Hello,

We supply handling modules to machine builders, who fit them into their own machines. To show these at trade fairs and in customers' halls, we need a mobile demonstration cell: a small six-axis robot arm with a gripper, working beside an oval linear-motor track with ten movers. We want 100 cells a year.

The arm must carry 3 kg in any attitude, or 4 kg with the wrist pointing down, and 4.8 N m about the first two wrist axes. It needs 580 mm of reach to the wrist centre, 300 degrees of turn at the base, and speeds of 250 deg/s on the first three axes and 320 deg/s at the wrist. Builders will buy the same arm, so its foot takes four M10 screws on a 150 mm square, and its flange follows ISO 9409-1-31.5-4-M5. They also want two 4 mm air lines, for 5 bar, as far as the elbow. Keep the arm under 30 kg, so that two people can lift it.

The track measures 1,230 x 370 mm over its rails. Two 43 inch displays and an operator panel go with it. The arm gives visitors a plastic workpiece of 56 x 56 x 24 mm, which they take at the front. Visitors stand all round, so nobody may reach moving machinery, and no door may open before everything stands still (ISO 10218-2).

The cell is rolled through doorways 1.0 m wide and 2.2 m high. It may be 2.1 m long and weigh 450 kg, and must not tip at 10 degrees. It runs from one 230 V, 16 A outlet in halls of up to 30 °C; the air round its electronics must stay below 50 °C.

The builder is a machine and assembly shop that buys in sand castings. It has no dies or injection moulds for this job, and its fitters work with hand tools.

Regards

**Design reasoning**

**What loads the arm**

The worst case is the arm stretched out level. The 4.8 N m wrist limit puts a 3 kg load 163 mm beyond the wrist centre, so at the shoulder it makes 29.4 N x (0.580 + 0.163) m = 22 N m. I estimate another 28 N m for the arm's own weight, about 50 N m in all. At the elbow the same sum gives about 21 N m. Acceleration comes on top and has to fit within the reducers' peak ratings.

**Where the arm stands**

An arm hung from the roof would leave the deck free. It would also put 25 kg and its reaction torques at the top of a 1.95 m frame on castors. I stand it on the deck instead, at the right-hand end, with its axis between two bearers under the 15 mm plate.

The chute's mouth is then 610 mm from the base axis, too far for an upright hand with 580 mm of reach. Leaning the hand by 22 degrees brings the wrist centre back to 510 mm out and 163 mm above the shoulder. That is 535 mm away, which works.

**Six joints with wires inside them**

The links are 270 mm from shoulder to elbow, then 70 mm up and 302 mm forward to the wrist: 270 + √(302² + 70²) = 580 mm. I use strain-wave reducers with crossed-roller output bearings. Planetary units would bring backlash.

J1 and J2 have the same drive unit: a 300 W motor and a size 25 reducer at 120:1. At 0.7 efficiency it gives 0.95 x 120 x 0.7 = 80 N m against the 50 needed. At 6,000 rpm it turns 300 deg/s; a ratio of 160:1 would give only 225. The peak of 210 N m puts 10 kN on the 42 mm output bolt circle. With friction of 0.15, eight M8 screws need 8.3 kN of preload each, or 120 MPa under their heads.

J3 has a 200 W motor and a size 17 reducer at 100:1, rated at 31 N m against 21. On the elbow axis that motor would stand 90 mm out behind its reducer. I put it between the arm's two sides, 148.5 mm nearer the shoulder, with a 1:1 belt. The peak of about 1 N m on a pulley key is 250 N on 0.8 x 6 mm, or 52 MPa.

J4 and J5 use 80 W motors, belts and size 14 reducers, rated at 7 and 5.4 N m. J6 is a hollow 30 W actuator rated at 3.4 N m.

A one-sided upper arm would be simpler, but I want the second side for the wires. The reducers of J2, J3 and J5 drive on the right. On the left, each joint turns on a hollow shaft in a thin ball bearing. These bearings have 0.3 mm of end float, so they don't fight the reducers.

A cable outside the arm would snag and hide the work. Inside, each joint gets its own solution:
- **J1:** a loop rolls round the reducer, in a ring at least 27 mm wide for a 13 mm bundle.
- **J2 and J3:** the wires pass through shaft bores of 94 and 44 mm.
- **J4:** they twist in a guide tube of 10 mm bore, which turns with the forearm and keeps them clear of the fast hollow shaft.
- **J5:** they coil round a drum like a clock spring.
- **J6:** a slip ring carries the gripper's four wires.

J1 turns ±165 degrees, and just beyond that a steel dog meets a 12 mm mild steel pin. I let the pin bend: an estimated 3.8 kN over 13 mm takes up about 50 J, against an estimated 37 J in the loaded arm at full speed. An overrun is to be tested.

**Castings without dies**

The base, turret, swing plate, arm halves, elbow and forearm are sand cast in A356-T6, with general walls of 5 mm and draft. Milling the turret from solid fails at its inner room, which widens behind the seats at both ends of J2. Machining is kept to joint faces, seats and holes, except on the swing plate, which is turned all over. The arm's sides are separate castings, located by two dowels, one in a slot so that they don't bind. The wrist body is small and round, so it is turned and milled from 6061 bar.

Five covers are vacuum formed in ABS. Both arm covers are alike, and so are both forearm covers, so three forming tools do. The wrist cap, cable drum and delivery funnel are printed in resin, which needs no moulds.

**A frame that is also the guard**

A welded steel frame needs a large fixture and paint. Sawn aluminium profiles need neither, and their slots hold panes, blocks and cable saddles. Posts are 45 mm square and the main rails 45 x 80 mm. Steel panels of 2 mm have folded edges; panes are 6 mm polycarbonate. The front pane grows 1.8 mm more than the frame over 25 K, and has a foam-filled gap of 1.5 mm at each end.

For uneven floors the usual rule counts only three of the four castors: 450 / 3 = 150 kg, which is the rating I buy. The 28.5 kg robot controller stands on the cabinet's floor to keep the weight low.

Sixty slots of 95 x 9 mm in the cabinet door let heat out; the space behind the rear wall has slots of its own in the rear cover. With 400 W in the cabinet, 5 m² of wall and 5.5 W/m²K, I expect a rise of 15 K.

**Giving a workpiece away safely**

A drawer or hatch at the front would need its own interlock. A chute has no moving parts. The workpiece is about 70 mm on its longest diagonal, so I use square tube with 76 mm inside. Its sloping part falls 298 mm over 495 mm, or 31 degrees, so the piece slides at any friction up to 0.6. From the track's cover to the funnel the tube's axis is 184 + 578 = 762 mm long, with an elbow; the funnel adds about 230 mm to the front panel. Behind a mouth as high as the funnel's, 146 mm, only the tube's 762 mm would count, 88 mm short of the 850 that ISO 13857 asks for. So the front panel covers the upper 46 mm and leaves a mouth 100 mm high.

In the movers' nests the workpieces stand on edge. The cheeks reach 28 mm up, to the middle of the piece, so track thrust doesn't tip it out. The gripper opens to 30 mm, 3 mm clear on each side.

Solenoid locks hold both glazed doors. A stop first brakes arm and movers, then cuts their power, and only then can the locks release. Without power, a triangular key opens them.

There are three stop buttons: on the left side, on the back, and at the right-hand end of the front panel. With the first two alone there would be none on the front or right, and a wall behind the cell would block one. The third is within reach from both sides. It is wired in series with the back one, so the controller needs no further input.

**Building and servicing it**

The J1 and J2 drives are joined on the bench. The J1 unit is lowered into the base with its cable loop already tied, and bolted from below. Turret, upper arm, elbow, forearm and wrist follow, then the arm harness, the connector plate and the covers. Three plugged harnesses can be renewed separately. The cell is wired from behind before its back panel and rear cover go on.

**Check against the brief**

- **Payload and wrist moment:** met on rated static torque for J1 to J4. With 4 kg and the wrist pointing down, the shoulder carries at most 39.2 N x 0.580 m + 28 = 51 N m of its 80. J5 isn't shown yet: its 5.4 N m leave 0.6 above the 4.8 for the wrist's own unbalance, which has to be worked out from the masses of its parts. Duty at full speed is to be tested.
- **Reach, turn, speed:** met by the arm itself, with 580 mm, 330 degrees against 300, and drives rated at 250 deg/s on J1 to J3 and at least 320 at the wrist. Inside the cell, panes and posts leave it less room.
- **Foot and flange:** met, with four 11 mm holes for M10 on a 150 mm square, and four M5 threads on a 31.5 mm circle round a 20 mm recess, with a 5 mm pin hole.
- **Arm mass:** estimated at 25 kg; to be weighed.
- **Air:** two lines reach the elbow; 5 bar is to be tested. The cell has no air supply of its own.
- **Doorway:** met. The cell is 1.95 m high and 793 mm deep over the front and rear stop buttons, or 829 mm with brake pedals turned outward; the doorway is 2.2 m by 1.0 m.
- **Length:** met, 1,857 mm over stop button and hinges, of 2,100 allowed.
- **Cell mass:** estimated at 350 to 380 kg; to be weighed.
- **Tipping:** estimated at 12 degrees with doors open and castors turned in; to be tested.
- **Supply:** met. The loads add up to 8.2 A on a 16 A outlet.
- **Air round the electronics:** 45 °C expected in the cabinet in a 30 °C hall; to be tested there and behind the rear wall.
- **Track, displays, operator panel:** all fitted. The track is 1,230 x 370 mm over its rails and has ten movers; both screens are 946 x 526 mm, the 43 inch size.
- **Door locking:** missed for the cabinet door, which has only a key lock, though it gives no way to the arm or the movers. It must get a solenoid lock like the other two; whether the controller can release a third has to be worked out. The glazed doors are locked until standstill, unless someone uses the release key, which has to be kept by the staff; stopping times are to be tested.
- **Reach into the chute:** met by the sum. Behind a mouth 100 mm high all 762 + 230 = 992 mm count, against 850; that is to be confirmed in the risk assessment, and taking out a workpiece has to be tried.
- **Reach elsewhere:** panes, panels and roof close the other sides, with 3 mm gaps round the glazed doors. Every opening still has to be checked against ISO 13857 before release.
- **100 cells a year:** not shown. The fitters' hours per cell with hand tools, and the foundry's output, have to be worked out.

Some weak spots stay open. Safety-rated zones in the controller, not hard stops, keep the arm off the panes; their margins must be set from its stopping distances. J4 to J6 have no hard stops, so I still have to work out how far J4 and J5 can overrun before their wires are strained. A bent J1 pin can be renewed only with the arm off the deck and the turret lifted off its base, since the J1 screws are reached from below; please tell me whether your service staff can work that way. Repeatability and the life of the moving wires still need testing.

The model that follows doesn't yet have the cabinet door's solenoid lock. Please don't have any cells built from it until that is drawn in. The arm itself isn't affected by it.

design.py (build123d, millimetres) builds the pieces and their assembly, and ends with product, the parts list, where each made piece names the folder of its shop programs. Part 1 of 7:

FILE: design.py
"""Six-axis arm (3 kg, 580 mm reach) with gripper, in a mobile demonstration cell with an oval mover track."""
import functools
import math
from collections import defaultdict
from types import SimpleNamespace as Sizes

from build123d import *


# ---------------------------------------------------------------- Sizes of the arm
# Each link has x forward, y to its left and z up when the arm is at zero.
SHOULDER, UPPER_ARM, ELBOW_RISE, FOREARM, WRIST = 290, 270, 70, 302, 72
POSE = {"J1": -70.5, "J2": 39, "J3": -28, "J4": 0, "J5": 64, "J6": 12}
# The ranges are those of the arm alone; J1 to J3 meet stops 1 to 3 degrees beyond them. In the cell the controller's safety-rated zones keep it off panes, wall and track
RANGE = {"J1": (-165, 165), "J2": (-110, 110), "J3": (-110, 70), "J4": (-160, 160), "J5": (-120, 120), "J6": (-400, 400)}
ROBOT_AT, ROBOT_TURN = (545, -148), 225
WALL, DRAFT = 5, 1.2  # of the castings, which the foundry heat treats to T6
LEAD_IN, PLAY, WIDE_PLAY, PRESS = 0.4, 0.04, 0.12, 0.02  # chamfer of seats; what comes off a pilot, off one over 80 across, and off a bearing's seat
DOWEL_FIT, DOWEL_SLOT, GAUGE_PIN = 0.03, 1.5, 4  # what the tight hole of a dowel is under; the travel of a second dowel's slot; the pin by which the axes are mastered
JOURNAL, END_FLOAT, SIDE_FLOAT = 0.02, 0.3, 0.4  # a hollow shaft slides into its bearing, and centres in it before its flange is screwed tight
BUFFER = Sizes(d=15, h=8, long=35, crown=0.6, m=4, stud=6)
# A dog under the swing plate meets a sleeved mild steel pin in the base. In an overrun the pin bends in its slot at 3.8 kN (120 MPa in its socket),
# and takes up 50 J in 8 degrees of J1; the loaded arm and its rotor carry 37 J at full speed. A bent pin is renewed
J1_STOP = Sizes(pin=(12, 64), r=98, socket=26, slot=(14, 14, 13), sleeve=(18, 14), tight=0.4, rib=(14, 24, 68))  # slot: wide, travel, deep; rib: behind the pin, foot, head
J1_DOG = Sizes(size=(14, 26, 3.2), play=0.2, h=18, sunk=4, r=95.5, screw_r=93.5, screws=15)
TURRET_DOWEL = Sizes(pin=(6, 14), r=93)
J2_STOP_R, J3_STOP = 95, Sizes(back_x=-15, front=45)  # buffers on the turret's skirt, on the bridge, and at an angle on the barrel
# For mastering, a gauge pin goes through a reamed hole in each of two links at these angles; at J4 it is a fork of two pins,
# and J6 is set by the flange's pin hole against the wrist's flats
MASTER = Sizes(j1=-135, j1_r=95, j1_at=195, j2=(0, -59), j3=-90, j3_at=(-22, -48), j4=(143, 162), j5=30)

BASE = Sizes(foot=180, foot_h=12, corner=10, d=178, h=165, bore=162, floor=7, box_w=132, box_z=6, box_h=140, box_r=10, rear=-200, rim=10,
             hatch=(112, 110, 22), pedestal_d=84, pedestal_h=80, pocket_d=62, pocket_h=70, bolts=150, bolt_d=11, dowels=(80, 55), tie_r=66,
             lid=(-146, 64, 100, 3))  # the raised field on the box: x, long, wide, high
SWING = Sizes(d=200, z0=167, z1=175, well_d=107, bolts=180, way_d=26, way_r=68, pilot=166)
TURRET = Sizes(skirt_d=216, rim_z=190, cone_r=60, cone_z=207, r=68, half=55, neck=46, blend=30, root=12, edge=3.5, ring=12, screw_z=185)
ARM = Sizes(r0=72, r1=47, waist=1400, inner=57, web=63, rim=78, rim_wall=4.5, edge=4, cup_d=100, cup_bore=91, output=90, cup=97,
            barrel_r=47, bridge=(-46, 176), bridge_top=(-6, 186), lug_d=12, lug_r=39, lug_h=20, window_d=64, motor_seat=(62, 64, 10.4))
COVER_GAP = 0.3  # the covers bear on their posts
ARM_COVER = Sizes(wall=2.6, inset=0.5, elbow=0.64, post_d=11, posts=((38, 72, 20), (24, 196, 16)),  # posts: across, along, high
                  dome=(37, 35.5), leans=range(5, 81, 15))  # its section is part of an ellipse
ELBOW = Sizes(r=50, half=52, hub=55, hub_d=82, rear=-68, front=110, bottom=26, top=138.2, edge=8, nose=149, nose_d=80, nose_bore=66,
              seam_z=52, seam_angle=24, ledge=5, rim=11, output=36, cup=28, cup_d=78, post_y=27, posts=((58, 72.5), (-28, 53.5)))  # posts: x, z of their lugs
ELBOW_COVER = Sizes(wall=2.7, draft=3, back_r=28, edge=12)
FORE = Sizes(collar=151, collar_d=80, collar_bore=73, rear=165, wall=168, high=43, r=35, corner=14, half=42, edge=2, gap=31.5, fork=234,
             room=229, room_z=33, floor=37, hatch_d=44, motor_seat=(45, 46, 6.5), posts=((181, 28.5), (250, 22)))
CREST = Sizes(x=(175, 234), top=(200, 229), z=57, half=26, edge=5)  # the hump behind the wrist, level with its cap
FORE_COVER = Sizes(wall=2.3, inset=2.7, h=22.3, edge=6, draft=3)
TILT = Sizes(rear=-30, front=47, nose=68, r=36, rear_r=34, nose_r=31, recess=56, belly=(-18, 36), half=30, output=28, floor=24, way=25, channel=(20, 12))
CAP = Sizes(h=24, crown_r=21, shoulder=(26.5, 18), wall=2, screws=26)
FLANGE = Sizes(d=40, recess=20, recess_h=8, circle=31.5, pin=5, h=15, skirt=1.5)  # ISO 9409-1-31.5-4-M5
HAND = Sizes(foot_d=50, foot=10, d=60, sleeve=34, socket=42, spigot=18, screws=26, neck_d=46, plate=54, plate_d=68, top=62, circle=58, way=14,
             side=74, length=84, bevel=12, gap=30, stroke=6, jaw=(10, 16, 10), finger=(10, 14, 48), finger_foot=6)
HAND_KEY = Sizes(pin=(4, 10), r=26, z=31, angle=225)  # a dowel in the spigot enters a slot in the sleeve, so the gripper goes on one way only

# Each pulley sits on a parallel key, against a shoulder. An end screw presses it there; on J4's hollow shaft, a slit hub clamps it
PULLEY_28 = Sizes(pitch=3, teeth=28, belt=9, bore=8, key=8, hub=0)
PULLEY_30 = Sizes(pitch=2, teeth=30, belt=6, bore=8, key=6, hub=0)
PULLEY_48 = Sizes(pitch=2, teeth=48, belt=6, bore=20, key=8, hub=8)
KEY = Sizes(side=2, in_shaft=1.2, in_hub=1)  # DIN 6885 A; J3's peak of 1 N m puts 52 MPa on it
END_WASHER, END_RECESS = (11, 3.2, 1), 2
CLAMP_HUB = Sizes(d=34, slit=1, screw_r=13.5, ear=3.5)
# Bearings, belts, O-rings and shaft seals have catalogue sizes. Motors and reducers have the usual frames, with shafts and tapped holes to order
BIG_MOTOR = Sizes(side=60, corner=78, stator=52, brake=26, encoder=22, encoder_d=38, spigot=50, spigot_h=3, shaft=11, shaft_l=24, circle=70, m=5, rotor_d=30, saddle=4, pulley=None)
MID_MOTOR = Sizes(**{**vars(BIG_MOTOR), "stator": 42, "shaft_l": 33, "pulley": PULLEY_28})
SMALL_MOTOR = Sizes(side=40, corner=54, stator=36, brake=20, encoder=16, encoder_d=26, spigot=30, spigot_h=2.5, shaft=10, shaft_l=23, circle=46, m=3, rotor_d=20, saddle=7, pulley=PULLEY_30)
TOOL_MOTOR = Sizes(d=38, stator=28, brake=15, encoder=12, shaft=9, rotor_d=20)
SOCKET_H, POWER_PLUG, SIGNAL_PLUG = 7, (10.2, 7.2), (9.1, 4.5)  # Micro-Fit 2x3 and JST GH 6
# A reducer's output face is z = 0, and its body lies below.
SIZE_25 = Sizes(d=86, length=46, flange_d=107, flange=(39, 46), circle=96, count=6, m=5, out_d=68, out_circle=42, out_count=8, out_m=8, race=17, cup_d=62, hole=12, shaft=0, mouth=48)
SIZE_17 = Sizes(d=63, length=40, flange_d=79, flange=(27, 35), circle=71, count=6, m=4, out_d=48, out_circle=27, out_count=6, out_m=5, race=15, cup_d=44, hole=0, shaft=11, shaft_l=54, mouth=11.2, pulley=PULLEY_28)
SIZE_14_HOLLOW = Sizes(d=54, length=50, flange_d=70, flange=(6, 12), circle=62, count=6, m=3, out_d=46, out_circle=32, out_count=6, out_m=3, race=15, cup_d=37, hole=14, shaft=22, shaft_l=77, mouth=22.2, pulley=PULLEY_48)
SIZE_14_FLAT = Sizes(d=44, length=22, flange_d=57, flange=(14, 21), circle=50.5, count=4, m=3, out_d=34, out_circle=14, out_count=6, out_m=3, race=10, cup_d=34, hole=0, shaft=10, shaft_l=32, mouth=10.2, pulley=PULLEY_30)
SIZE_11 = Sizes(d=40, length=28, flange_d=55, flange=(5, 10), circle=47.5, count=4, m=3, out_d=30, out_circle=13.5, out_count=4, out_m=3, race=11, cup_d=29, hole=6, shaft=0, mouth=12)
MOTOR_PLATE = Sizes(t=6, pilot=84, pilot_h=2, seal=(11, 22, 4))
O_RING = Sizes(case=52, output=20, cord=1.5, groove=(2.1, 1.2))  # both lie inside their bolt circles, squeezed by 20%
J2_SUPPORT = Sizes(bearing=(100, 125, 13), bore=94, step=105, face=TURRET.half, seat=ARM.web, flange_d=124, circle=114, m=4)
J3_SUPPORT = Sizes(bearing=(50, 65, 7), bore=44, step=54, face=ELBOW.hub, seat=ARM.web, flange_d=72, circle=63, m=4)
J5_SUPPORT = Sizes(bearing=(40, 50, 6), bore=22, face=FORE.half, seat=TILT.half, circle=31, m=3, sunk=5, collar=(43, 1.2))  # its bearing is in the forearm, and its shaft turns with the wrist
SUPPORT_FLANGE = 3
J3_CENTRES, J4_CENTRES, J5_CENTRES = 148.5, 40.6, 95  # belts of 381, 160 and 250
J3_BELT_Y, J4_BELT_X, J5_BELT_Y = -84, 96.5, -55.5
J4_OUTPUT, J4_MOTOR_X, TENSION = 161, 78, 2  # TENSION: length of the slots under a motor's screws
BRACKET = Sizes(t=3, half=38, arch=14, foot=50, top=23, tension=4)  # its slots also take up the scatter of the cast lugs
BRIDGE = Sizes(t=2, half=34, w=16, tongue=(20, 12), tie_x=-26, riser=(8, 3.2, 4))  # the riser under the tie mount puts the wires on the J4 axis, clear of the guide tube's mouth
GUIDE_TUBE, TOOL_TUBE = (12, 10, 72), (5, 4)  # outside, inside, and where the first ends
GUIDE_BUSH = Sizes(bore=GUIDE_TUBE[1], d=22, h=8, flange=(25, 2), sleeve=(13.8, 12), floor=2, flare=4, r=10, tight=0.06, grip=0.18)  # tight: in the forearm; grip: on the tube, which swells the sleeve
CABLE_DRUM = Sizes(d=25, bore=20, h=17.5, tie=15, first_turn=3, sill=2, step=0.2, window=(15, 125), coil=630)  # window: degrees past the tie; coil: its degrees with J5 at zero
SLIP_RING = Sizes(d=12.5, length=16, ears=19, ear_t=2, tight=0.1)
PLATE_T, GASKET_T, GASKET_GAP = 4, 1.5, 1  # connector plate; washers hold the gap, so the foam is squeezed by a third
SHELF = Sizes(t=1.5, z=38, half=46, length=84, lip=18, screws=30, screw_z=49, stand=6)
BOARD = Sizes(size=(60, 84), holes=(52, 76), x=-152, t=1.6)
POWER_SOCKET, SIGNAL_SOCKET, BATTERY_BOX, PLATE_EARTH = (-35, 92), (38, 108), (4, 91), (0, 25)  # y, z on the connector plate
BATTERY = Sizes(size=(30, 51, 15), floor=2, wall=1.5, screws=61)
SOCKET_FLANGE = 4
AIR_INLETS, AIR_OUTLETS = ((40, 84), (40, 66)), ((-30, 112), (30, 112))
AIR_OUTLET = Sizes(m=10, stud=8)
TIE_MOUNT = Sizes(w=10, h=5, reach=11)
HOSE_UNION = Sizes(d=10, length=32, axis=(9, 9), ear=3, at=(40, 140))  # axis: beside its screw, and high

ARM_MOTOR_Z, FORE_MOTOR_X = UPPER_ARM - J3_CENTRES, FOREARM - J5_CENTRES
DRIVE_SEAT = SIZE_25.length + MOTOR_PLATE.t  # from a size 25 output face to the face that carries the unit
J6_OUTPUT = WRIST - FLANGE.h
TOOL_MOTOR_L = TOOL_MOTOR.stator + TOOL_MOTOR.brake + TOOL_MOTOR.encoder

# ---------------------------------------------------------------- Sizes of the cell
CELL = Sizes(w=1800, d=750, h=1950, under=130, post=45, rail=80, bar=30, cap=3)
DECK, DECK_T = 930, 15
BEARERS, DECK_SCREW_Y, DECK_BOLT_Y = (-600, 330, 650), (0, 160), (-270, -135)  # the arm stands between the last two bearers, inside the deck's screws
GROOVE = Sizes(w=6.4, lip=4, room=(12, 5), wall=2.5, rib=7, core=6.8, panel_z=25, bite=8.5, web=9)  # T-slots of the profiles
PANE_T, PANEL_T, SIDE_PANEL_T, REAR_COVER_T, DOOR_GAP = 6, 2, 10, 4, 3
RETURN = Sizes(panel=20, door=15, notch=40, catch=(80, 60))  # the steel panels' edges are folded back, with notches at the panel blocks and the door's catch
PANE_STRIP = Sizes(t=2, gap=1.5)  # foam at both ends of the front pane, which grows by 1.8 in 25 K
PANEL_BLOCK = Sizes(length=20, h=20, screw=12, face=12)
FRONT_ROWS = {90: (0, 580, 835), -90: (216, 580, 835)}  # the front panel's upper and lower screws, to both sides of its middle
CASTOR = Sizes(wheel=100, w=32, trail=35, inset=(90, 65), plate=140, t=8, screws=105, pedal=(104, 30, 4))  # pedal: reach, wide, thick
HINGE = Sizes(length=84, d=20, out=12, back=15, screws=33, reach=48, swing=241, upper=328, lower=232)
DISPLAY = Sizes(screen=(946, 526), case=(970, 552, 32), studs=(1000, 400), hole=7, front=(-12, 538), rear=(-12, 1546), sensor=(32, 8, 300))  # the slot under the front one: long, high, below its middle
HMI = Sizes(size=(552, 342, 19), screen=(495, 276), case=(490, 280, 40), screws=(520, 310), at=(-577, 1694))
HANGER = Sizes(w=25, t=6, end=15, inset=30, spacer=25, way=14)  # two bars from the roof rail carry the operator panel, on spacers that pass freely through the pane
CHUTE = Sizes(size=(200, 146), mouth=100, r=12, at=(-619, 610), wall=2.5, flange=(216, 216, 3), studs=(160, 196))  # mouth: how much of the funnel's height the front panel leaves open, from the sill up
# The funnel's room, from behind its mouth to its throat: the middle of each section (right, up, back), its turn and tilt, its width, height and corner radius
FUNNEL = (((2, -9, 32), 7, 0, 206, 152, 26), ((12, -23, 66), 17, 0, 208, 136, 44), ((48, -30, 95), 28, 4, 182, 116, 44), ((108, -33, 120), 43, 16, 124, 96, 26))
CHUTE_TUBE = Sizes(side=80, wall=2, mouth=(-30, 55), elbow_z=886, outlet=(-445, -215, 588), flange=130, flange_t=3, screws=110)  # square, from the track's cover to the tray
VENTS = Sizes(length=95, w=9, pitch=(140, 34), count=(4, 15))
WALL_SLOTS, IO_BLOCKS = [(688, z) for z in (1757, 1604, 1451, 1298)], ((690, 1686), (690, 1524))  # x, z
WALL_SLOT, IO_BLOCK = (170, 32), (180, 54, 26)
WALL_SHELF = Sizes(at=(696, 1264), size=(90, 50, 22), r=4, trough=(72, 30, 5), screws=60, screw_z=-14)  # at: x, and z of its top
# A beam out of the rear wall carries a holder with the master workpiece, and the pin on which the arm checks its tool point
BEAM = Sizes(at=(604, 1258), section=(80, 30, 2), length=264, foot=(88, 72, 8), drop=17, screws=(50, 44), plug=(75, 25))
HOLDER = Sizes(size=(76, 96, 38), r=4.5, tail=50, pocket=(-22, 12), step=(26, 14), screws=(40, 34), sunk=6)  # pocket: y, deep
TEACH_PIN = Sizes(d=12, h=46, x=54, m=6, stud=10)
IO_PORTS = ((-18, (24, 28, 4, 2), 14), (54, (22, 20, 2, 2), 10))  # x, grid, across
TRACK = Sizes(at=(-130, 100), module=260, count=3, lead=40, plinth_r=148, plinth_h=90, plinth_t=3, plate_t=8, inner=105, outer=165, h=38, rail=185, cover_r=128, cover_t=4, screw_r=116, foot=12)
GUIDE = Sizes(ledge=5, web=(9, 30), head=(5, 34), head_t=6, lap=12, screws=100, roller=8)  # a T on its side, whose web lies on the motors' ledges
MOVER = Sizes(w=54, out=205, low=-4, top=52, front=(-56, 27, 110), rear=-545, pitch=82, queue=6, unloads=3, empty=10)
NEST = Sizes(size=(68, 64, 30), slot=14, cheeks=(38, 36, 14), screws=40, sunk=18)  # cheeks: apart, wide, high
PUCK = Sizes(side=56, t=24, r=14, window=(18, 14), deep=16, play=0.8)
PALLET = Sizes(at=(207, 100), pitch=(68, 45), count=4, size=(288, 190), t=12, lift=12, screws=(136, 90))
GRIP_DEPTH, LIFT = 16, 60  # how far the fingers reach down a workpiece, and lift it
LEAN, DROP = 22, 200  # how the hand leans to reach the chute, and how far a workpiece falls to its elbow
CAMERA = Sizes(at=(-490, 106), length=132, low=26, high=102, foot=90, size=(46, 30, 32))
READER = Sizes(at=(-226, 72), size=(64, 44, 28), foot=(28, 20), foot_x=8, plug=(15, 10, 13, 22))  # plug: across and long, of its nut and of its body
# Behind the reader, along the cover's rear edge: two sensors that count the queue, a gland for a spare lead on each side of the reader, and a breather
QUEUE_SENSOR = Sizes(x=(-432, -358), y=200, size=(44, 14, 16), lens=8, screws=32, way=12)
COVER_GLAND, BREATHER = Sizes(at=((-395, 196), (-148, 198)), m=12, low=(19, 18), high=(24, 30)), Sizes(at=(-60, 200), m=10, af=17, h=20)
CONTROLLER = Sizes(size=(449, 442, 310), at=(345, 90), foot=4, screws=473)  # the robot's
# The switchgear sits on a top-hat rail over a slotted duct, on a plate that faces the back panel
GEAR_PLATE = Sizes(at=(-410, -20), length=840, h=360, t=3, foot=60, lip=20, rail_z=260, duct_z=50, screws=(-370, 0, 370))
HAT_RAIL = Sizes(w=35, h=7.5, back=27, t=1, barb=0.6, clamp=(10, 44, 28))  # IEC 60715, TH 35-7.5
DUCT = Sizes(length=820, side=80, wall=2, slot=12, pitch=20, root=14, bead=0.6, lid=1.5, skirt=8)
RAIL_GEAR = {"Breaker box": ((200, 160, 110), -720), "Track supply": ((120, 125, 130), -540), "Control supply": ((80, 125, 120), -420),
             "Media player": ((120, 110, 60), -300), "Cell controller": ((200, 110, 90), -120)}  # wide, high, deep; x
PORTS = {"Robot controller": ("M12 8", "M12 8", "RJ45", "M12 4", "M12 4", "M12 4", "C13"), "Cell controller": ("pluggable 5.08 2", "RJ45", *["M12 8"] * 5, "RJ45", "M12 4"),
         "Control supply": ("pluggable 5.08 3", "pluggable 5.08 2", "pluggable 5.08 2"), "Track supply": ("pluggable 5.08 2", "M12 4", "pluggable 5.08 3"),
         "Media player": ("HDMI", "HDMI", "pluggable 5.08 2"), "Breaker box": ("pluggable 5.08 3",) * 5}
POWER_PORT = {"Track supply": 2, "Control supply": 0, "Media player": 2, "Cell controller": 0}
SOCKETS = {"RJ45": (14, 13.5, 13), "C13": (26, 18, 17), "M12": (16, 16, 9), "M8": (10.5, 10.5, 7), "pluggable": (16, 16, 8), "HDMI": (15, 6, 10)}  # mouth and depth
STOP_BUTTON = Sizes(at=(-270, 760), at_back=(790, 790), at_front=(790, 790), head=40, h=30, thread=22, panel=5)  # all outside the guard: y, z on the left side, below the operator panel; x, z on the back and the front, at the arm's end
MAINS_INLET = Sizes(at=(120, 700), body=(34, 62, 45), flange=5, screws=78)  # likewise
GUARD_LOCK = Sizes(size=(40, 150, 30), y=-260, drop=120, screws=20, foot=8, bolt=8, stroke=8, ramp=7, release=84, key=10)  # hangs from a roof rail, and latches the tongue of a door's striker
STRIKER = Sizes(size=(16, 90, 5), screws=72, tongue=(20, 3))
KEY_LOCK = Sizes(thread=22, length=19, barrel=12, square=8, cam=(45, 18, 3))  # its cam turns into the post's slot
CABLE_ENTRY = Sizes(x=-250, way=110, half=(65, 144), t=5, holes=(16, 9), screws=(20, 124))  # behind the arm's base
DECK_WAYS = {"track": (-130, 142, 50), "signals": (80, 290, 50), "mains": (180, 290, 50), "spare": (713, 287, 24)}  # x, y, d
CONE_GROMMET = Sizes(at=(766, 185), d=20, h=16)  # closes an unused cable way behind the arm
SADDLE = Sizes(w=14, t=2.5, h=9, reach=13, barb=0.4)  # holds a cable tie
CORD_CLAMP = Sizes(bore=8.3, t=1.5, w=12, reach=13)  # squeezes the 8.5 mains cable
RISER = Sizes(x=(100, -130), w=70, t=4, lanes=34, heights=(380, 560, 740), slot=(4, 8), bar=10)  # they carry the cables from floor to deck

POST_X, POST_Y = (CELL.w - CELL.post) / 2, (CELL.d - CELL.post) / 2
SPAN_X, SPAN_Y = CELL.w - 2 * CELL.post, CELL.d - 2 * CELL.post
RAIL_Z = (CELL.under + CELL.rail / 2, DECK - DECK_T - CELL.post / 2, CELL.h - CELL.rail / 2)
LOWER_Z, UPPER_Z = (RAIL_Z[0] + RAIL_Z[1]) / 2, (RAIL_Z[1] + RAIL_Z[2]) / 2
LOWER_H, UPPER_H = RAIL_Z[1] - RAIL_Z[0] - CELL.rail, RAIL_Z[2] - RAIL_Z[1] - CELL.rail
DOOR_W, DOOR_H = SPAN_Y - 2 * DOOR_GAP, UPPER_H - 2 * DOOR_GAP
STRAIGHT = TRACK.module * TRACK.count
TRACK_Z = DECK + TRACK.plinth_h + TRACK.plate_t


# ---------------------------------------------------------------- Features
PITCH = {2: 0.4, 2.5: 0.45, 3: 0.5, 4: 0.7, 5: 0.8, 6: 1, 8: 1.25, 10: 1.5, 12: 1.75, 22: 1}
CLEAR = {2: 2.4, 3: 3.4, 4: 4.5, 5: 5.5, 6: 6.6, 8: 9, 10: 11, 12: 13}
WASHER = {5: (10, 5.3, 1), 6: (12, 6.4, 1.6)}  # ISO 7089
WAYS = {"+X": (1, 0, 0), "-X": (-1, 0, 0), "+Y": (0, 1, 0), "-Y": (0, -1, 0), "+Z": (0, 0, 1), "-Z": (0, 0, -1)}
CUT = Mode.SUBTRACT
_tables = []


def piece(make):
    """Builds a piece once, and hangs its hole table on it as .holes."""
    built = {}

    @functools.wraps(make)
    def once(*sizes):
        if repr(sizes) not in built:
            _tables.append([])
            built[repr(sizes)] = shape = make(*sizes)
            shape.holes = _tables.pop()
        return built[repr(sizes)]
    return once


def polar(r, angle, centre=(0, 0)):
    return centre[0] + r * math.cos(math.radians(angle)), centre[1] + r * math.sin(math.radians(angle))


def ring(d, count, centre=(0, 0)):
    """A bolt circle that straddles its first axis."""
    return [polar(d / 2, (k + 0.5) * 360 / count, centre) for k in range(count)]


def corners(w, h, centre=(0, 0)):
    return [(centre[0] + i * w / 2, centre[1] + j * h / 2) for i, j in ((1, 1), (-1, 1), (-1, -1), (1, -1))]


def pair(centre, dx, dy=0):
    return [(centre[0] + side * dx / 2, centre[1] + side * dy / 2) for side in (1, -1)]


def spots(way, level, points=((0, 0),)):
    """Places on the face that looks along way, each with its z out of the face. points are (y, z), (x, z) or (x, y)."""
    k = "XYZ".index(way[1])
    return [Plane((*p[:k], level, *p[k:]), x_dir=(0, 1, 0) if k == 0 else (1, 0, 0), z_dir=WAYS[way]).location for p in points]


def spot(way, level, point=(0, 0)):
    return spots(way, level, [point])[0]


def spun(profile):
    return Solid.revolve(Face(Wire.make_polygon([(r, 0, z) for r, z in profile])), 360, Axis.Z)


def turned(profile, at=(Location(),), mode=Mode.ADD):
    """Revolves (r, z) corners about the z of each place."""
    add([place * spun(profile) for place in at], mode=mode)


def disc(d, z0, z1, bore=0, at=(Location(),), mode=Mode.ADD):
    turned([(bore / 2, z0), (d / 2, z0), (d / 2, z1), (bore / 2, z1)], at, mode)


def boss(at, d, depth, draft=2, mode=Mode.ADD):
    """A cast boss that is d across at each place and widens behind it."""
    turned([(0, 0), (d / 2, 0), (d / 2 + depth * math.tan(math.radians(draft)), -depth), (0, -depth)], at, mode)


def block(x, y, z, mode=Mode.ADD, at=(Location(),)):
    (x0, x1), (y0, y1), (z0, z1) = (sorted(v) if isinstance(v, tuple) else (-v / 2, v / 2) for v in (x, y, z))
    add([place * Solid.make_box(x1 - x0, y1 - y0, z1 - z0, Plane((x0, y0, z0))) for place in at], mode=mode)


def hole(kind, at, profile, **sizes):
    turned(profile, at, CUT)
    _tables[-1].append(Sizes(kind=kind, at=at, **sizes))


def drill_point(d, depth):
    return [(d / 2, -depth), (0, -depth - d / 2 * math.tan(math.radians(20)))]


def drilled(at, d, depth):
    hole("drill", at, [(0, 0), (d / 2, 0), (d / 2, -depth), (0, -depth)], d=d, depth=depth)


def tapped(at, m, depth, through=False):
    end = [(0, -depth)] if through else [((m - PITCH[m]) / 2, -depth), *drill_point(m - PITCH[m], depth + 3 * PITCH[m])]
    hole("tap", at, [(0, 0), (m / 2, 0), (m / 2, -depth), *end], d=m, depth=depth, through=through)


def reamed(at, d, depth, through=False):
    end = [(0, -depth)] if through else [(d / 2 - 0.1, -depth), *drill_point(d - 0.2, depth + 1)]
    hole("ream", at, [(0, 0), (d / 2, 0), (d / 2, -depth), *end], d=d, depth=depth, through=through)


def bored(at, d, depth, through=False):
    """A round pocket or passage that fits nothing."""
    hole("bore", at, [(0, 0), (d / 2, 0), (d / 2, -depth), (0, -depth)], d=d, depth=depth, through=through)


def seat(at, d, depth, through=False):
    """An H7 seat with its lead-in."""
    hole("seat", at, [(0, 0), (d / 2 + LEAD_IN, 0), (d / 2, -LEAD_IN), (d / 2, -depth), (0, -depth)], d=d, depth=depth, through=through)


def slotted(at, d, travel, depth, turn=0, through=True):
    at = [place * Rot(0, 0, turn) for place in at]
    with BuildSketch(*map(Plane, at)) as slots:
        SlotCenterToCenter(travel, d)
    extrude(slots.sketch, depth, dir=-Plane(at[0]).z_dir, mode=CUT)
    _tables[-1].append(Sizes(kind="slot", at=at, d=d, travel=travel, depth=depth, through=through))


def stud(at, m, length):
    """A male thread that stands out of each place."""
    disc(m, 0, length, at=at)
    _tables[-1].append(Sizes(kind="stud", at=at, d=m, depth=-length))


def pad(place, w, h, r, depth, taper=0, mode=Mode.ADD):
    """A rounded rectangle drawn along the z of its place."""
    with BuildSketch(Plane(place)) as outline:
        RectangleRounded(w, h, r)
    extrude(outline.sketch, depth, taper=taper, mode=mode)


def ribbed(r, depth, count, high):
    """The (r, z) corners of a soft peg, from its tip up to z = 0, with ribs at a pitch of 2."""
    return [*(p for k in range(count) for p in ((r, 2 * k - depth), (r + high, 2 * k + 2 - depth))), (r, 2 * count - depth), (r, 0)]


def near(vertices, *points):
    return [min(vertices, key=lambda v: math.dist((v.X, v.Y), p)) for p in points]


def slab(outline, half, edge):
    """A casting's body: an outline in x and z, drawn to both sides of the parting with draft, its edges rounded."""
    with BuildPart() as body:
        extrude(Plane.XZ * outline, half, both=True, taper=DRAFT)
        fillet([e for e in body.edges() if abs(e.center().Y) > half - 0.01], edge)
    return body.part


def chamfered(profile, *which, size=LEAD_IN):
    """The profile with these corners broken."""
    out = []
    for k, p in enumerate(profile):
        sides = (profile[k - 1], profile[(k + 1) % len(profile)])
        out += [tuple(a + (b - a) * size / math.dist(p, q) for a, b in zip(p, q)) for q in sides] if k in which else [p]
    return out


# ---------------------------------------------------------------- Base
BOX_MID = (BASE.box_z + BASE.box_h) / 2
BASE_BOLTS = corners(BASE.bolts, BASE.bolts)
BASE_DOWELS = [(BASE.dowels[0], side * BASE.dowels[1]) for side in (1, -1)]
HATCH_SCREWS = corners(BASE.box_w - 22, BASE.box_h - BASE.box_z - 20, (0, BOX_MID))
BASE_TIE = Rot(0, 0, 150) * Pos(BASE.tie_r, 0, BASE.floor) * Rot(0, 0, -100)
SWING_TIE = Rot(0, 0, 55) * spot("-Z", SWING.z0, (SWING.way_r - 1, 0)) * Rot(0, 0, -100)
BASE_EARTH = polar(BASE.tie_r, 205)
J1_PIN_Z = BASE.box_h - J1_STOP.slot[2] - J1_STOP.socket
PEDESTAL_RIM = BASE.pedestal_h + 2  # faced in the set-up of its seat, so the reducer's case runs 1 above it


@functools.cache
def base_skin():
    with BuildPart() as box:
        pad(Pos(BASE.rear / 2, 0, BASE.box_z), 20 - BASE.rear, BASE.box_w, 4, BASE.box_h - BASE.box_z, DRAFT)
        block((BASE.rear, -20), 200, 400, Mode.INTERSECT)
        fillet(box.edges().filter_by(Axis.X).group_by(Axis.Z)[-1], BASE.box_r)
    with BuildPart() as skin:
        boss([Pos(0, 0, BASE.h)], BASE.d - 2 * (BASE.h - BASE.foot_h) * math.tan(math.radians(1)), BASE.h - BASE.box_z, 1)
        add(box.part)
        fillet([e for e in skin.edges(Select.NEW) if e.center().Z > BASE.foot_h], 5)
        x, length, wide, high = BASE.lid
        pad(Pos(x, 0, BASE.box_h), length, wide, 8, high, 20)
        pad(Pos(0, 0, BASE.box_z), BASE.foot, BASE.foot, BASE.corner, BASE.foot_h - BASE.box_z, DRAFT)
        pad(spot("-Z", BASE.box_z), BASE.foot, BASE.foot, BASE.corner, BASE.box_z, DRAFT)
    return skin.part


@functools.cache
def base_room():
    """The ring in which the J1 cable loop rolls, and the box for board and battery"""
    with BuildPart() as room:
        pad(spot("+X", BASE.rear + BASE.rim, (0, BOX_MID)), BASE.box_w - 2 * WALL - 4, BASE.box_h - BASE.box_z - 2 * WALL, 8, -BASE.rear - 50)
        behind, foot, head = J1_STOP.rib
        with BuildSketch(Plane.YZ.offset(-J1_STOP.r - behind)) as rib:  # under the roof, for the stop pin
            Polygon((-foot / 2, J1_PIN_Z - 7), (foot / 2, J1_PIN_Z - 7), (head / 2, BASE.box_h), (-head / 2, BASE.box_h), align=None)
            fillet(rib.vertices().group_by(Axis.Y)[0], 8)
        extrude(amount=BASE.bore / 2, mode=CUT)
        turned([(0, BASE.floor), (BASE.bore / 2 + 2, BASE.floor), (BASE.bore / 2, BASE.h), (0, BASE.h)])
        pad(spot("+X", BASE.rear, (0, BOX_MID)), *BASE.hatch, BASE.rim)
        boss([Pos(0, 0, PEDESTAL_RIM)], BASE.pedestal_d - 4, BASE.pedestal_h, mode=CUT)
    return room.part


@piece
def make_base():
    with BuildPart() as base:
        add(base_skin())
        add(base_room(), mode=CUT)
        boss([Pos(0, 0, BASE.pocket_h - 2)], BASE.pocket_d + 7, BASE.pocket_h, mode=CUT)  # reaches the J1 screws from below
        bored(spots("-Z", BASE.pocket_h - 2), BASE.pocket_d - 4, 2)
        drilled(spots("-Z", BASE.pocket_h, ring(SIZE_25.out_circle, SIZE_25.out_count)), CLEAR[SIZE_25.out_m], BASE.pedestal_h - BASE.pocket_h + 2)
        seat(spots("+Z", PEDESTAL_RIM), SIZE_25.out_d, 2)
        drilled(spots("-Z", 0, BASE_BOLTS), BASE.bolt_d, BASE.foot_h)
        reamed(spots("-Z", 0, BASE_DOWELS[:1]), 6, 7)
        slotted(spots("-Z", 0, BASE_DOWELS[1:]), 6 + PLAY, DOWEL_SLOT, 7, 90, False)
        tapped(spots("-Z", 0, [tuple(BASE_TIE.position)[:2]]), 3, BASE.floor, True)
        tapped(spots("-Z", 0, [BASE_EARTH]), 5, BASE.floor, True)
        reamed(spots("+Z", BASE.box_h, [polar(MASTER.j1_r, MASTER.j1_at)]), GAUGE_PIN, 5)
        slotted(spots("+Z", BASE.box_h + 1, [(-J1_STOP.r, 0)]), *J1_STOP.slot[:2], J1_STOP.slot[2] + 1, 90, False)
        reamed(spots("+Z", J1_PIN_Z + J1_STOP.socket, [(-J1_STOP.r, 0)]), J1_STOP.pin[0], J1_STOP.socket)
        tapped(spots("-X", BASE.rear, HATCH_SCREWS), 4, BASE.rim, True)
    return base.part


@piece
def make_stop_pin():
    with BuildPart() as pin:
        disc(J1_STOP.pin[0], 0, J1_STOP.pin[1])
    return pin.part


def hatch_cover(t, holes):
    pad(Pos(0, BOX_MID), BASE.box_w - 6, BASE.box_h - BASE.box_z - 2, BASE.box_r, t)
    disc(holes, 0, t, at=spots("+Z", 0, HATCH_SCREWS), mode=CUT)


SHELF_SCREWS = [(side * SHELF.screws, SHELF.screw_z) for side in (1, -1)]
POWER_SCREWS, SIGNAL_SCREWS = corners(32, 60, POWER_SOCKET), corners(20, 20, SIGNAL_SOCKET)
BATTERY_SCREWS = [(BATTERY_BOX[0], BATTERY_BOX[1] + side * BATTERY.screws / 2) for side in (1, -1)]


@piece
def make_connector_plate():
    """Closes the base's box"""
    with BuildPart() as plate:
        hatch_cover(PLATE_T, CLEAR[4])
        pad(Pos(*POWER_SOCKET), 30, 48, 3, PLATE_T, mode=CUT)
        for d, points in ((20.5, [SIGNAL_SOCKET]), (12.5, AIR_INLETS), (CLEAR[4], SHELF_SCREWS)):
            disc(d, 0, PLATE_T, at=spots("+Z", 0, points), mode=CUT)
        tapped(spots("+Z", PLATE_T, POWER_SCREWS + SIGNAL_SCREWS + BATTERY_SCREWS), 3, PLATE_T, True)
        tapped(spots("+Z", PLATE_T, [PLATE_EARTH]), 5, PLATE_T, True)
    return plate.part


@piece
def make_plate_gasket():
    with BuildPart() as gasket:
        hatch_cover(GASKET_T, WASHER[5][0] - 0.2)
        pad(Pos(0, BOX_MID), *BASE.hatch, GASKET_T, mode=CUT)
    return gasket.part


def folded(points, t, width, plane=Plane.XZ):
    """Sheet of thickness t along the middle line through points, with inside radii of t, width wide about the plane."""
    with BuildSketch(plane) as section:
        with BuildLine():
            FilletPolyline(*points, radius=1.5 * t)
        trace(line_width=t)
    extrude(section.sketch, width / 2, both=True)


BOARD_POSTS = corners(*BOARD.holes, (BOARD.x, 0))
SHELF_FOLD = [(BASE.rear - GASKET_GAP + SHELF.t / 2 + x, SHELF.z - SHELF.t / 2 + z) for x, z in ((SHELF.length, 0), (0, 0), (0, SHELF.lip))]
CLINCH_HOLE = {3: 4.2, 4: 5.4}


@piece
def make_board_shelf():
    x, z = SHELF_FOLD[1]
    with BuildPart() as shelf:
        folded(SHELF_FOLD, SHELF.t, 2 * SHELF.half)
        disc(CLINCH_HOLE[4], -2, 2, at=spots("+X", x, SHELF_SCREWS), mode=CUT)
        disc(CLINCH_HOLE[3], -2, 2, at=spots("+Z", z, BOARD_POSTS), mode=CUT)
    return shelf.part


@piece
def make_encoder_board():
    with BuildPart() as board:
        block(*BOARD.size, (0, BOARD.t))
        drilled(spots("+Z", BOARD.t, corners(*BOARD.holes)), 3.2, BOARD.t)
    return board.part


# ---------------------------------------------------------------- Turret
SWING_SCREWS = ring(SWING.bolts, 4)
J1_DOWEL, J1_GAUGE = [(0, -TURRET_DOWEL.r)], [polar(MASTER.j1_r, MASTER.j1_at - MASTER.j1)]
DOG_SEAT, DOG_SCREWS = spot("-Z", SWING.z0 + J1_DOG.sunk, (J1_DOG.r, 0)), pair((J1_DOG.screw_r, 0), 0, J1_DOG.screws)
SKIRT_SLOPE = (TURRET.cone_z - TURRET.rim_z) / (TURRET.skirt_d / 2 - TURRET.cone_r)
J2_BUFFERS = [Rot(0, 0, a) * Pos(J2_STOP_R, 0, TURRET.cone_z - SKIRT_SLOPE * (J2_STOP_R - TURRET.cone_r)) * Rot(0, math.degrees(math.atan(SKIRT_SLOPE)), 0) for a in (0, 180)]
WELL_Z = BASE.pedestal_h + DRIVE_SEAT
SWING_PROFILE = [(MOTOR_PLATE.pilot / 2, WELL_Z), (SWING.well_d / 2, WELL_Z), (SWING.well_d / 2, SWING.z0), (SWING.d / 2, SWING.z0), (SWING.d / 2, SWING.z1),
                 ((SWING.pilot - WIDE_PLAY) / 2, SWING.z1), ((SWING.pilot - WIDE_PLAY) / 2, SWING.z1 + 2), (MOTOR_PLATE.pilot / 2, SWING.z1 + 2)]


@piece
def make_swing_plate():
    with BuildPart() as plate:
        turned(chamfered(SWING_PROFILE, 0, 1, 3, 6, 7))
        tapped(spots("-Z", WELL_Z, ring(SIZE_25.circle, 6)), 5, 13)
        tapped(spots("+Z", SWING.z1, SWING_SCREWS), 6, SWING.z1 - SWING.z0, True)
        tapped(spots("+Z", SWING.z1 + 2, [tuple(SWING_TIE.position)[:2]]), 3, SWING.z1 + 2 - SWING.z0, True)
        bored(spots("+Z", SWING.z1 + 2, [(0, SWING.way_r)]), SWING.way_d, SWING.z1 + 2 - SWING.z0, True)  # cable way
        pad(DOG_SEAT, *J1_DOG.size, J1_DOG.sunk, mode=CUT)
        drilled(spots("+Z", SWING.z1, DOG_SCREWS), CLEAR[5], SWING.z1 - SWING.z0)
        reamed(spots("+Z", SWING.z1, J1_DOWEL), TURRET_DOWEL.pin[0] - DOWEL_FIT, SWING.z1 - SWING.z0, True)
        reamed(spots("+Z", SWING.z1, J1_GAUGE), GAUGE_PIN, SWING.z1 - SWING.z0, True)
    return plate.part


@piece
def make_stop_dog():
    """Its pocket in the swing plate takes the blow, and its screws the tipping"""
    w, length, r = J1_DOG.size
    with BuildPart() as dog:
        pad(DOG_SEAT, w - J1_DOG.play, length - J1_DOG.play, r, J1_DOG.h)
        tapped(spots("+Z", DOG_SEAT.position.Z, DOG_SCREWS), 5, 10)
    return dog.part


@piece
def make_motor_plate():
    """Joins a 60 mm motor (below) to a size 25 reducer (on z = 0)"""
    t, h = MOTOR_PLATE.t, MOTOR_PLATE.pilot_h
    seal, spigot, pilot, mouth = MOTOR_PLATE.seal[1] / 2, BIG_MOTOR.spigot / 2, (MOTOR_PLATE.pilot - WIDE_PLAY) / 2, (SIZE_25.mouth - PLAY) / 2
    floor = BIG_MOTOR.spigot_h + 0.5 - t - h
    with BuildPart() as plate:
        turned(chamfered([(spigot, -t - h), (pilot, -t - h), (pilot, -t), (SIZE_25.flange_d / 2, -t), (SIZE_25.flange_d / 2, 0), (mouth, 0), (mouth, h),
                          (seal, h), (seal, floor), (spigot, floor)], 0, 1, 6, 7))
        drilled(spots("+Z", 0, ring(SIZE_25.circle, 6)), CLEAR[5], t)
        drilled(spots("+Z", 0, ring(BIG_MOTOR.circle, 4)), CLEAR[5], t + h)
        bored(spots("+Z", 0, ring(BIG_MOTOR.circle, 4)), 10, 5.2)
    return plate.part


def turret_outline(inset):
    with BuildSketch() as outline:
        with Locations((0, SHOULDER)):
            Circle(TURRET.r - inset)
        with Locations((0, (SHOULDER + SWING.z1 + 4) / 2)):
            Rectangle(2 * (TURRET.neck - inset), SHOULDER - SWING.z1 - 4)
        fillet(near(outline.vertices(), (TURRET.neck, SHOULDER - 50), (-TURRET.neck, SHOULDER - 50)), TURRET.blend + inset)
        fillet(outline.vertices().group_by(Axis.Y)[0], 8)
    return outline.sketch


@functools.cache
def turret_skin():
    rim = TURRET.skirt_d / 2
    with BuildPart() as skin:
        with BuildSketch(Plane.XZ) as skirt:
            Polygon((0, SWING.z1), (rim, SWING.z1), (rim, TURRET.rim_z), (TURRET.cone_r, TURRET.cone_z), (30, TURRET.cone_z + 10), (0, TURRET.cone_z + 10), align=None)
            fillet(near(skirt.vertices(), (rim, TURRET.rim_z)), 8)
        revolve(axis=Axis.Z)
        add(slab(turret_outline(0), TURRET.half, TURRET.edge))
        fillet(skin.edges(Select.NEW), TURRET.root)
    return skin.part


J2_SEAT = ARM.output - DRIVE_SEAT


@functools.cache
def turret_room():
    with BuildPart() as room:
        add(slab(turret_outline(WALL), TURRET.half - WALL, 3))
        disc(2 * TURRET.r, -TURRET.ring, 20, at=spots("-Y", -J2_SEAT, [(0, SHOULDER)]), mode=CUT)
        disc(2 * TURRET.r, -J2_SUPPORT.bearing[2] - 6, 0, at=spots("+Y", TURRET.half, [(0, SHOULDER)]), mode=CUT)
        pad(spot("+Y", 0, (0, SHOULDER - TURRET.r)), 24, 28, 5, TURRET.half - J2_SUPPORT.bearing[2] - 1)  # wire way
        turned([(0, SWING.z1), (SWING.pilot / 2 - 2, SWING.z1), (SWING.pilot / 2 - 2, TURRET.rim_z + 3), (30, TURRET.cone_z + 4), (0, TURRET.cone_z + 4)])
    return room.part


def bearing_seat(support, centre, wall):
    """On a link's left face: the seat of a support bearing, with a shoulder under its outer ring."""
    bore, outside, width = support.bearing
    seat(spots("+Y", support.face, [centre]), outside - PRESS, width + 1)
    bored(spots("+Y", support.face - width - 1, [centre]), outside - (outside - bore) // 3, wall, True)


@piece
def make_turret():
    axis = [(0, SHOULDER)]
    with BuildPart() as turret:
        add(turret_skin())
        add(turret_room(), mode=CUT)
        seat(spots("-Z", SWING.z1), SWING.pilot, 3)
        drilled(spots("-Z", SWING.z1, SWING_SCREWS), CLEAR[6], 24)
        bored(spots("+Z", TURRET.screw_z + 15, SWING_SCREWS), 14, 15)
        bored(spots("-Y", -TURRET.half, axis), SIZE_25.flange_d + 2, TURRET.half - J2_SEAT)
        seat(spots("-Y", -J2_SEAT, axis), MOTOR_PLATE.pilot, TURRET.ring, True)
        tapped(spots("-Y", -J2_SEAT, ring(SIZE_25.circle, 6, axis[0])), 5, TURRET.ring, True)
        reamed(spots("-Z", SWING.z1, J1_DOWEL), TURRET_DOWEL.pin[0], SWING.z0 + TURRET_DOWEL.pin[1] + 0.5 - SWING.z1)
        bored(spots("-Z", SWING.z1, DOG_SCREWS), 10, 5.5)
        drilled(spots("-Z", SWING.z1, J1_GAUGE), GAUGE_PIN + 1, 24)
        reamed(spots("-Y", -TURRET.half, [(MASTER.j2[0], SHOULDER + MASTER.j2[1])]), GAUGE_PIN, 6)
        bearing_seat(J2_SUPPORT, axis[0], 5)
        tapped(J2_BUFFERS, BUFFER.m, BUFFER.stud + 0.5)
    return turret.part


@piece
def make_hollow_shaft(support):
    """Its flange lies on z = 0; the wires pass through its rounded bore"""
    journal, step, bore = (support.bearing[0] - JOURNAL) / 2, (support.step - SIDE_FLOAT) / 2, support.bore / 2
    shoulder = support.face - 1 + END_FLOAT - support.seat
    end = shoulder - END_FLOAT - support.bearing[2]
    with BuildPart() as shaft:
        with BuildSketch(Plane.XZ) as half:
            Polygon(*chamfered([(bore, end), (journal, end), (journal, shoulder), (step, shoulder), (step, 0), (support.flange_d / 2, 0),
                                (support.flange_d / 2, SUPPORT_FLANGE), (bore, SUPPORT_FLANGE)], 1, 3, 6), align=None)
            fillet(half.vertices().group_by(Axis.X)[0], round(journal - bore) - 1)
        revolve(axis=Axis.Z)
        drilled(spots("+Z", SUPPORT_FLANGE, ring(support.circle, 4)), CLEAR[support.m], SUPPORT_FLANGE)
    return shaft.part


def shaft_seat(support, centre, wall):
    seat(spots("+Y", support.seat, [centre]), support.step, wall, True)
    tapped(spots("+Y", support.seat, ring(support.circle, 4, centre)), support.m, wall, True)


# ---------------------------------------------------------------- Upper arm
def arm_outline(inset):
    """Round at shoulder and elbow, and waisted between them."""
    a, b = ARM.waist + ARM.r0, ARM.waist + ARM.r1
    along = (a * a - b * b + UPPER_ARM ** 2) / (2 * UPPER_ARM)
    centre, elbow = Vector(math.sqrt(a * a - along * along), along), Vector(0, UPPER_ARM)
    low, high = centre * ((ARM.r0 - inset) / a), elbow + (centre - elbow) * ((ARM.r1 - inset) / b)
    with BuildSketch() as outline:
        with BuildLine():
            ThreePointArc((-low.X, low.Y), (0, inset - ARM.r0), low)
            RadiusArc(low, high, ARM.waist + inset)
            ThreePointArc(high, (0, UPPER_ARM + ARM.r1 - inset), (-high.X, high.Y))
            RadiusArc((-high.X, high.Y), (-low.X, low.Y), ARM.waist + inset)
        make_face()
    return outline.sketch


ARM_POSTS = [(side * x, z, h) for x, z, h in ARM_COVER.posts for side in (1, -1)]
BRIDGE_SCREWS = [*(polar(ARM.lug_r, a, (0, ARM_MOTOR_Z)) for a in (-12, 180, 278)), (ARM.bridge[0] + 10, ARM.bridge[1] - 9)]
BRIDGE_DOWELS = [(ARM.bridge_top[0] - 2, ARM.bridge_top[1] - 9), polar(ARM.lug_r, 262, (0, ARM_MOTOR_Z))]
DOWEL_LINE = math.degrees(math.atan2(BRIDGE_DOWELS[0][1] - BRIDGE_DOWELS[1][1], BRIDGE_DOWELS[0][0] - BRIDGE_DOWELS[1][0]))
FENDER_AT = (36, 160)  # y, z
BRIDGE_PAD, BARREL_COLLAR = Sizes(end=18, z=(140, 172), h=2), (99, 7)  # the flat field beside the fender; across and long
BRIDGE_SLOPE, BARREL_DRAFT = (ARM.bridge_top[1] - ARM.bridge[1]) / (ARM.bridge_top[0] - ARM.bridge[0]), math.tan(math.radians(1))
J3_BUFFERS = [place * Pos(0, 0, -ARM.inner * BARREL_DRAFT) * Rot(-1, 0, 0) for place in (
    Pos(J3_STOP.back_x, 0, ARM.bridge[1] + BRIDGE_SLOPE * (J3_STOP.back_x - ARM.bridge[0])) * Rot(0, -math.degrees(math.atan(BRIDGE_SLOPE)), 0),
    Pos(0, 0, ARM_MOTOR_Z) * Rot(0, 90 - J3_STOP.front, 0) * Pos(0, 0, ARM.barrel_r))]
ARM_TIES = [spot("+Y", ARM.web, at) * Rot(0, 0, -90) for at in ((-14, 70), (0, 192))]
HOSE_UNIONS = [spot("+Y", ARM.web, (side * HOSE_UNION.at[0], HOSE_UNION.at[1])) * Rot(0, 0, 90 + side * 90) for side in (-1, 1)]


@functools.cache
def arm_side():
    """The right side as a tray that opens outward, with the posts of its cover."""
    with BuildPart() as side:
        extrude(Plane.XZ.offset(ARM.web) * arm_outline(0), ARM.web - ARM.inner, dir=(0, 1, 0), taper=DRAFT)
        fillet(side.edges().group_by(Axis.Y)[-1], ARM.edge)
        extrude(Plane.XZ.offset(ARM.web) * arm_outline(0), ARM.rim - ARM.web, dir=(0, -1, 0), taper=DRAFT)
        extrude(Plane.XZ.offset(ARM.rim) * arm_outline(ARM.rim_wall), ARM.rim - ARM.web, dir=(0, 1, 0), taper=3, mode=CUT)
        fillet([e for e in side.edges() if abs(e.center().Y + ARM.web) < 0.01], 1.5)
        for x, z, h in ARM_POSTS:
            boss(spots("-Y", -ARM.rim - h, [(x, z)]), ARM_COVER.post_d, h + ARM.rim - ARM.web)
    return side.part

def barrel_outline(inset):
    x, high = ARM.bridge
    with BuildSketch() as outline:
        with Locations((0, ARM_MOTOR_Z)):
            Circle(ARM.barrel_r - inset)
        peak, corner = (ARM.bridge_top[0] - inset / 3, ARM.bridge_top[1] - inset), (x + inset, high - inset)
        Polygon((x + inset, ARM_MOTOR_Z), (0, ARM_MOTOR_Z), polar(ARM.barrel_r - 4 - inset, 45, (0, ARM_MOTOR_Z)), peak, corner, align=None)
        fillet(near(outline.vertices(), peak, corner), 3)
    return outline.sketch


@functools.cache
def upper_arm_skin():
    with BuildPart() as skin:
        add(arm_side())
        boss(spots("-Y", -ARM.cup), ARM.cup_d, ARM.cup - ARM.web)
        boss(spots("-Y", 2 - ARM.output), ARM.cup_bore, ARM.output - 2 - ARM.inner, mode=CUT)
        extrude(Plane.XZ.offset(ARM.inner) * barrel_outline(0), 2 * ARM.inner, dir=(0, 1, 0), taper=1)
        low, high = BRIDGE_PAD.z
        pad(spot("+Y", -ARM.inner - 1, (ARM.bridge[0] + 1, (low + high) / 2)), 2 * BRIDGE_PAD.h + 2, high - low, 2, ARM.inner + 1 + BRIDGE_PAD.end, 1)
        boss(spots("+Y", BARREL_COLLAR[1] - ARM.inner, [(0, ARM_MOTOR_Z)]), BARREL_COLLAR[0], BARREL_COLLAR[1] + 1)
    return skin.part


@functools.cache
def upper_arm_room():
    """Holds the J3 motor"""
    with BuildPart() as room:
        extrude(Plane.XZ.offset(ARM.inner - 2) * barrel_outline(WALL + 1), 2 * ARM.inner - 2, dir=(0, 1, 0))
        disc(ARM.lug_d, -ARM.lug_h, 1, at=[place * Rot(0, 0, 30) for place in spots("+Y", ARM.inner, BRIDGE_SCREWS + BRIDGE_DOWELS)], mode=CUT)
    return room.part


def motor_slots(motor, level, centre, wall, turn):
    """On a right-hand wall: slots for a motor's spigot and screws, which set its belt's tension."""
    slotted(spots("-Y", level, [centre]), motor.spigot + 0.2, TENSION, wall, turn)
    slotted(spots("-Y", level, ring(motor.circle, 4, centre)), CLEAR[motor.m], TENSION, wall, turn)


@piece
def make_upper_arm():
    web, elbow = ARM.web - ARM.inner, (0, UPPER_ARM)
    with BuildPart() as arm:
        add(upper_arm_skin())
        add(upper_arm_room(), mode=CUT)
        seat(spots("+Y", 2 - ARM.output), SIZE_25.out_d, 2)
        pad(spot("+Y", -ARM.inner, (0, ARM_MOTOR_Z)), *ARM.motor_seat, 2, mode=CUT)
        tapped(spots("+Y", ARM.inner, BRIDGE_SCREWS), 5, 12)
        reamed(spots("+Y", ARM.inner, BRIDGE_DOWELS), 5 - DOWEL_FIT, 8)
        drilled(spots("-Y", -ARM.cup, ring(SIZE_25.out_circle, SIZE_25.out_count)), CLEAR[SIZE_25.out_m], ARM.cup - ARM.output + 2)
        seat(spots("-Y", -ARM.web, [elbow]), SIZE_17.d, web, True)
        tapped(spots("-Y", -ARM.web, ring(SIZE_17.circle, 6, elbow)), 4, web, True)
        motor_slots(MID_MOTOR, -ARM.web, (0, ARM_MOTOR_Z), web, 90)
        for x, z, h in ARM_POSTS:
            tapped(spots("-Y", -ARM.rim - h, [(x, z)]), 4, 10)
        tapped(spots("-X", ARM.bridge[0], [FENDER_AT]), 4, WALL + 1, True)
        tapped(J3_BUFFERS, BUFFER.m, WALL + 0.2, True)
        reamed(spots("+Y", -ARM.inner, [MASTER.j2]), GAUGE_PIN, web, True)
        reamed(spots("-Y", -ARM.web, [(MASTER.j3_at[0], UPPER_ARM + MASTER.j3_at[1])]), GAUGE_PIN, web, True)
    return arm.part


@piece
def make_arm_plate():
    web = ARM.web - ARM.inner
    with BuildPart() as plate:
        add(arm_side(), rotation=(0, 0, 180))
        shaft_seat(J2_SUPPORT, (0, 0), web)
        shaft_seat(J3_SUPPORT, (0, UPPER_ARM), web)
        bored(spots("+Y", ARM.web, [(0, ARM_MOTOR_Z + 5)]), ARM.window_d, web, True)  # to the J3 motor's plugs
        drilled(spots("+Y", ARM.web, BRIDGE_SCREWS), CLEAR[5], web)
        reamed(spots("+Y", ARM.web, BRIDGE_DOWELS[:1]), 5, web, True)
        slotted(spots("+Y", ARM.web, BRIDGE_DOWELS[1:]), 5 + PLAY, DOWEL_SLOT, web, -DOWEL_LINE)
        tapped(ARM_TIES + HOSE_UNIONS, 3, web, True)
        for x, z, h in ARM_POSTS:
            tapped(spots("+Y", ARM.rim + h, [(x, z)]), 4, 10)
    return plate.part


@functools.cache
def arm_cover_body(wall):
    """The cover's outside, or with its wall the room under it. Its rim is z = 0, and it gets lower toward the elbow."""
    (a, b), first, sections = ARM_COVER.dome, math.radians(ARM_COVER.leans[0]), []
    for lean in map(math.radians, ARM_COVER.leans):
        inset, h = a * (math.cos(first) - math.cos(lean)), b * (math.sin(lean) - math.sin(first))
        plane = Plane((0, 0, h - wall * math.sin(lean) * (h > 0)), x_dir=(1, 0, 0), z_dir=(0, h * (1 - ARM_COVER.elbow), UPPER_ARM))
        sections.append(plane * arm_outline(ARM_COVER.inset + inset + wall * math.cos(lean)))
    with BuildPart() as body:
        loft(sections)
        for x, y, h in ARM_POSTS:
            boss(spots("-Z", h + ARM_COVER.wall - wall, [(x, y)]), 10 + wall / 3, 10, 55, CUT)  # dimples for the screws
    return body.part


@piece
def make_arm_cover():
    with BuildPart() as cover:
        add(arm_cover_body(0))
        add(arm_cover_body(ARM_COVER.wall), mode=CUT)
        split(bisect_by=Plane.XY.offset(COVER_GAP))
        for x, y, h in ARM_POSTS:
            drilled(spots("+Z", h + ARM_COVER.wall, [(x, y)]), CLEAR[4], ARM_COVER.wall)
    return cover.part


# ---------------------------------------------------------------- Elbow
SEAM = Pos(ELBOW.rear, 0, ELBOW.seam_z) * Rot(0, -ELBOW.seam_angle, 0)  # the slanted face on which the cover lies
SEAM_L = (ELBOW.front - ELBOW.rear) / math.cos(math.radians(ELBOW.seam_angle))
ELBOW_POSTS = [(x, side * ELBOW.post_y, z) for x, z in ELBOW.posts for side in (1, -1)]
J4_AXIS = (0, ELBOW_RISE)
BRACKET_KNEE = (J4_MOTOR_X + BRACKET.t / 2, ELBOW.posts[0][1] + BRACKET.t / 2)
BRACKET_FOLD = [(BRACKET.foot, BRACKET_KNEE[1]), BRACKET_KNEE, (BRACKET_KNEE[0], ELBOW_RISE + J4_CENTRES + BRACKET.top)]


def elbow_outline(inset):
    rear, front, bottom = ELBOW.rear + inset, ELBOW.front - inset, ELBOW.bottom + inset
    chin, throat = polar(ELBOW.r - inset, 208), (math.sqrt((ELBOW.r - inset) ** 2 - bottom ** 2), bottom)
    knee = (rear, chin[1] + (chin[0] - rear) / math.tan(math.radians(28)))
    with BuildSketch() as outline:
        with BuildLine():
            ThreePointArc(chin, (0, inset - ELBOW.r), throat)
            Polyline(throat, (front, bottom), (front, ELBOW.top + 20), (rear, ELBOW.top + 20), knee, chin)
        make_face()
        fillet(near(outline.vertices(), throat), 12 + inset)
        fillet(near(outline.vertices(), knee), 40 - inset)
        fillet(near(outline.vertices(), (front, bottom), (front, ELBOW.top + 20), (rear, ELBOW.top + 20)), 11 - inset)
    return outline.sketch


@functools.cache
def elbow_skin():
    """Runs on above the seam."""
    with BuildPart() as skin:
        add(slab(elbow_outline(0), ELBOW.half, ELBOW.edge))
        disc(ELBOW.nose_d, ELBOW.front - 12 - ELBOW.nose, 0, at=spots("+X", ELBOW.nose, [J4_AXIS]))
        boss([spot("+Y", ELBOW.hub), spot("-Y", -ELBOW.hub)], ELBOW.hub_d - 4, 5, 10)
    return skin.part


@functools.cache
def elbow_room():
    with BuildPart() as room:
        add(slab(elbow_outline(WALL), ELBOW.half - WALL, 3))
        block(600, 200, (-WALL, 200), CUT, [SEAM])
        pad(SEAM * Pos(SEAM_L / 2, 0, -WALL - 1), SEAM_L - 2 * ELBOW.rim, 2 * (ELBOW.half - ELBOW.rim), 12, WALL + 1)
        disc(ELBOW.nose_bore, ELBOW.front - 15 - ELBOW.nose, -14, at=spots("+X", ELBOW.nose, [J4_AXIS]))
        boss(spots("+Y", 1 - ELBOW.cup), ELBOW.cup_d, 30, mode=CUT)
        boss(spots("-Y", ELBOW.hub - 12), ELBOW.cup_d, 12, mode=CUT)
        for x, y, z in ELBOW_POSTS:
            pad(Pos(x, y * 1.5, z - 10), 18, ELBOW.post_y + 14, 6, 10, mode=CUT)  # lugs
    return room.part


@piece
def make_elbow_housing():
    with BuildPart() as housing:
        add(elbow_skin())
        block(600, 200, (0, 200), CUT, [SEAM])
        add(elbow_room(), mode=CUT)
        bored(spots("-Y", -ELBOW.hub), SIZE_17.d + 3, ELBOW.hub - ELBOW.output - 2)
        seat(spots("-Y", -ELBOW.output - 2), SIZE_17.out_d, 2)
        drilled(spots("-Y", -ELBOW.output, ring(SIZE_17.out_circle, 6)), CLEAR[5], ELBOW.output - ELBOW.cup + 1)
        bearing_seat(J3_SUPPORT, (0, 0), 4)
        bored(spots("+Y", 1 - ELBOW.cup), SIZE_17.out_circle + 13, 1)
        seat(spots("+X", ELBOW.nose, [J4_AXIS]), SIZE_14_HOLLOW.d, 14, True)
        tapped(spots("+X", ELBOW.nose, ring(SIZE_14_HOLLOW.circle, 6, J4_AXIS)), 3, 8)
        tapped(spots("+X", ELBOW.front, AIR_OUTLETS), AIR_OUTLET.m, WALL + 1, True)
        reamed([Rot(0, -MASTER.j3, 0) * spot("-Y", -ELBOW.half, MASTER.j3_at)], GAUGE_PIN, WALL, True)
        reamed(spots("-Y", -ELBOW.nose_d / 2, [(MASTER.j4[0], ELBOW_RISE)]), GAUGE_PIN, 5)
        for x, y, z in ELBOW_POSTS:
            tapped(spots("+Z", z, [(x, y)]), 4, 10, True)
    return housing.part


@functools.cache
def elbow_cover_body(wall):
    """In the housing's frame, running on below the seam."""
    rear, top, half = ELBOW.rear + 2 + wall, ELBOW.top - wall, ELBOW.half - ELBOW.ledge - wall
    nose, lean = ELBOW.front - 11 - wall / 2, math.tan(math.radians(ELBOW_COVER.draft))
    with BuildPart() as body:
        with BuildSketch(Plane.XZ) as side:
            Polygon((rear, 0), (nose + top * 0.6, 0), (nose, top), (rear, top), align=None)
            fillet(near(side.vertices(), (rear, top)), ELBOW_COVER.back_r - wall)
            fillet(near(side.vertices(), (nose, top)), ELBOW_COVER.edge + 1 - wall)
        extrude(amount=ELBOW.half, both=True)
        with BuildSketch(Plane.YZ):
            foot, crown = half + lean * ELBOW.seam_z, half - lean * (200 - ELBOW.seam_z)
            Polygon((-foot, 0), (foot, 0), (crown, 200), (-crown, 200), align=None)
        extrude(amount=300, both=True, mode=Mode.INTERSECT)
        fillet([e for e in body.edges() if abs(e.center().Y) > 20 and e.center().Z > 1], ELBOW_COVER.edge - wall)
    return body.part
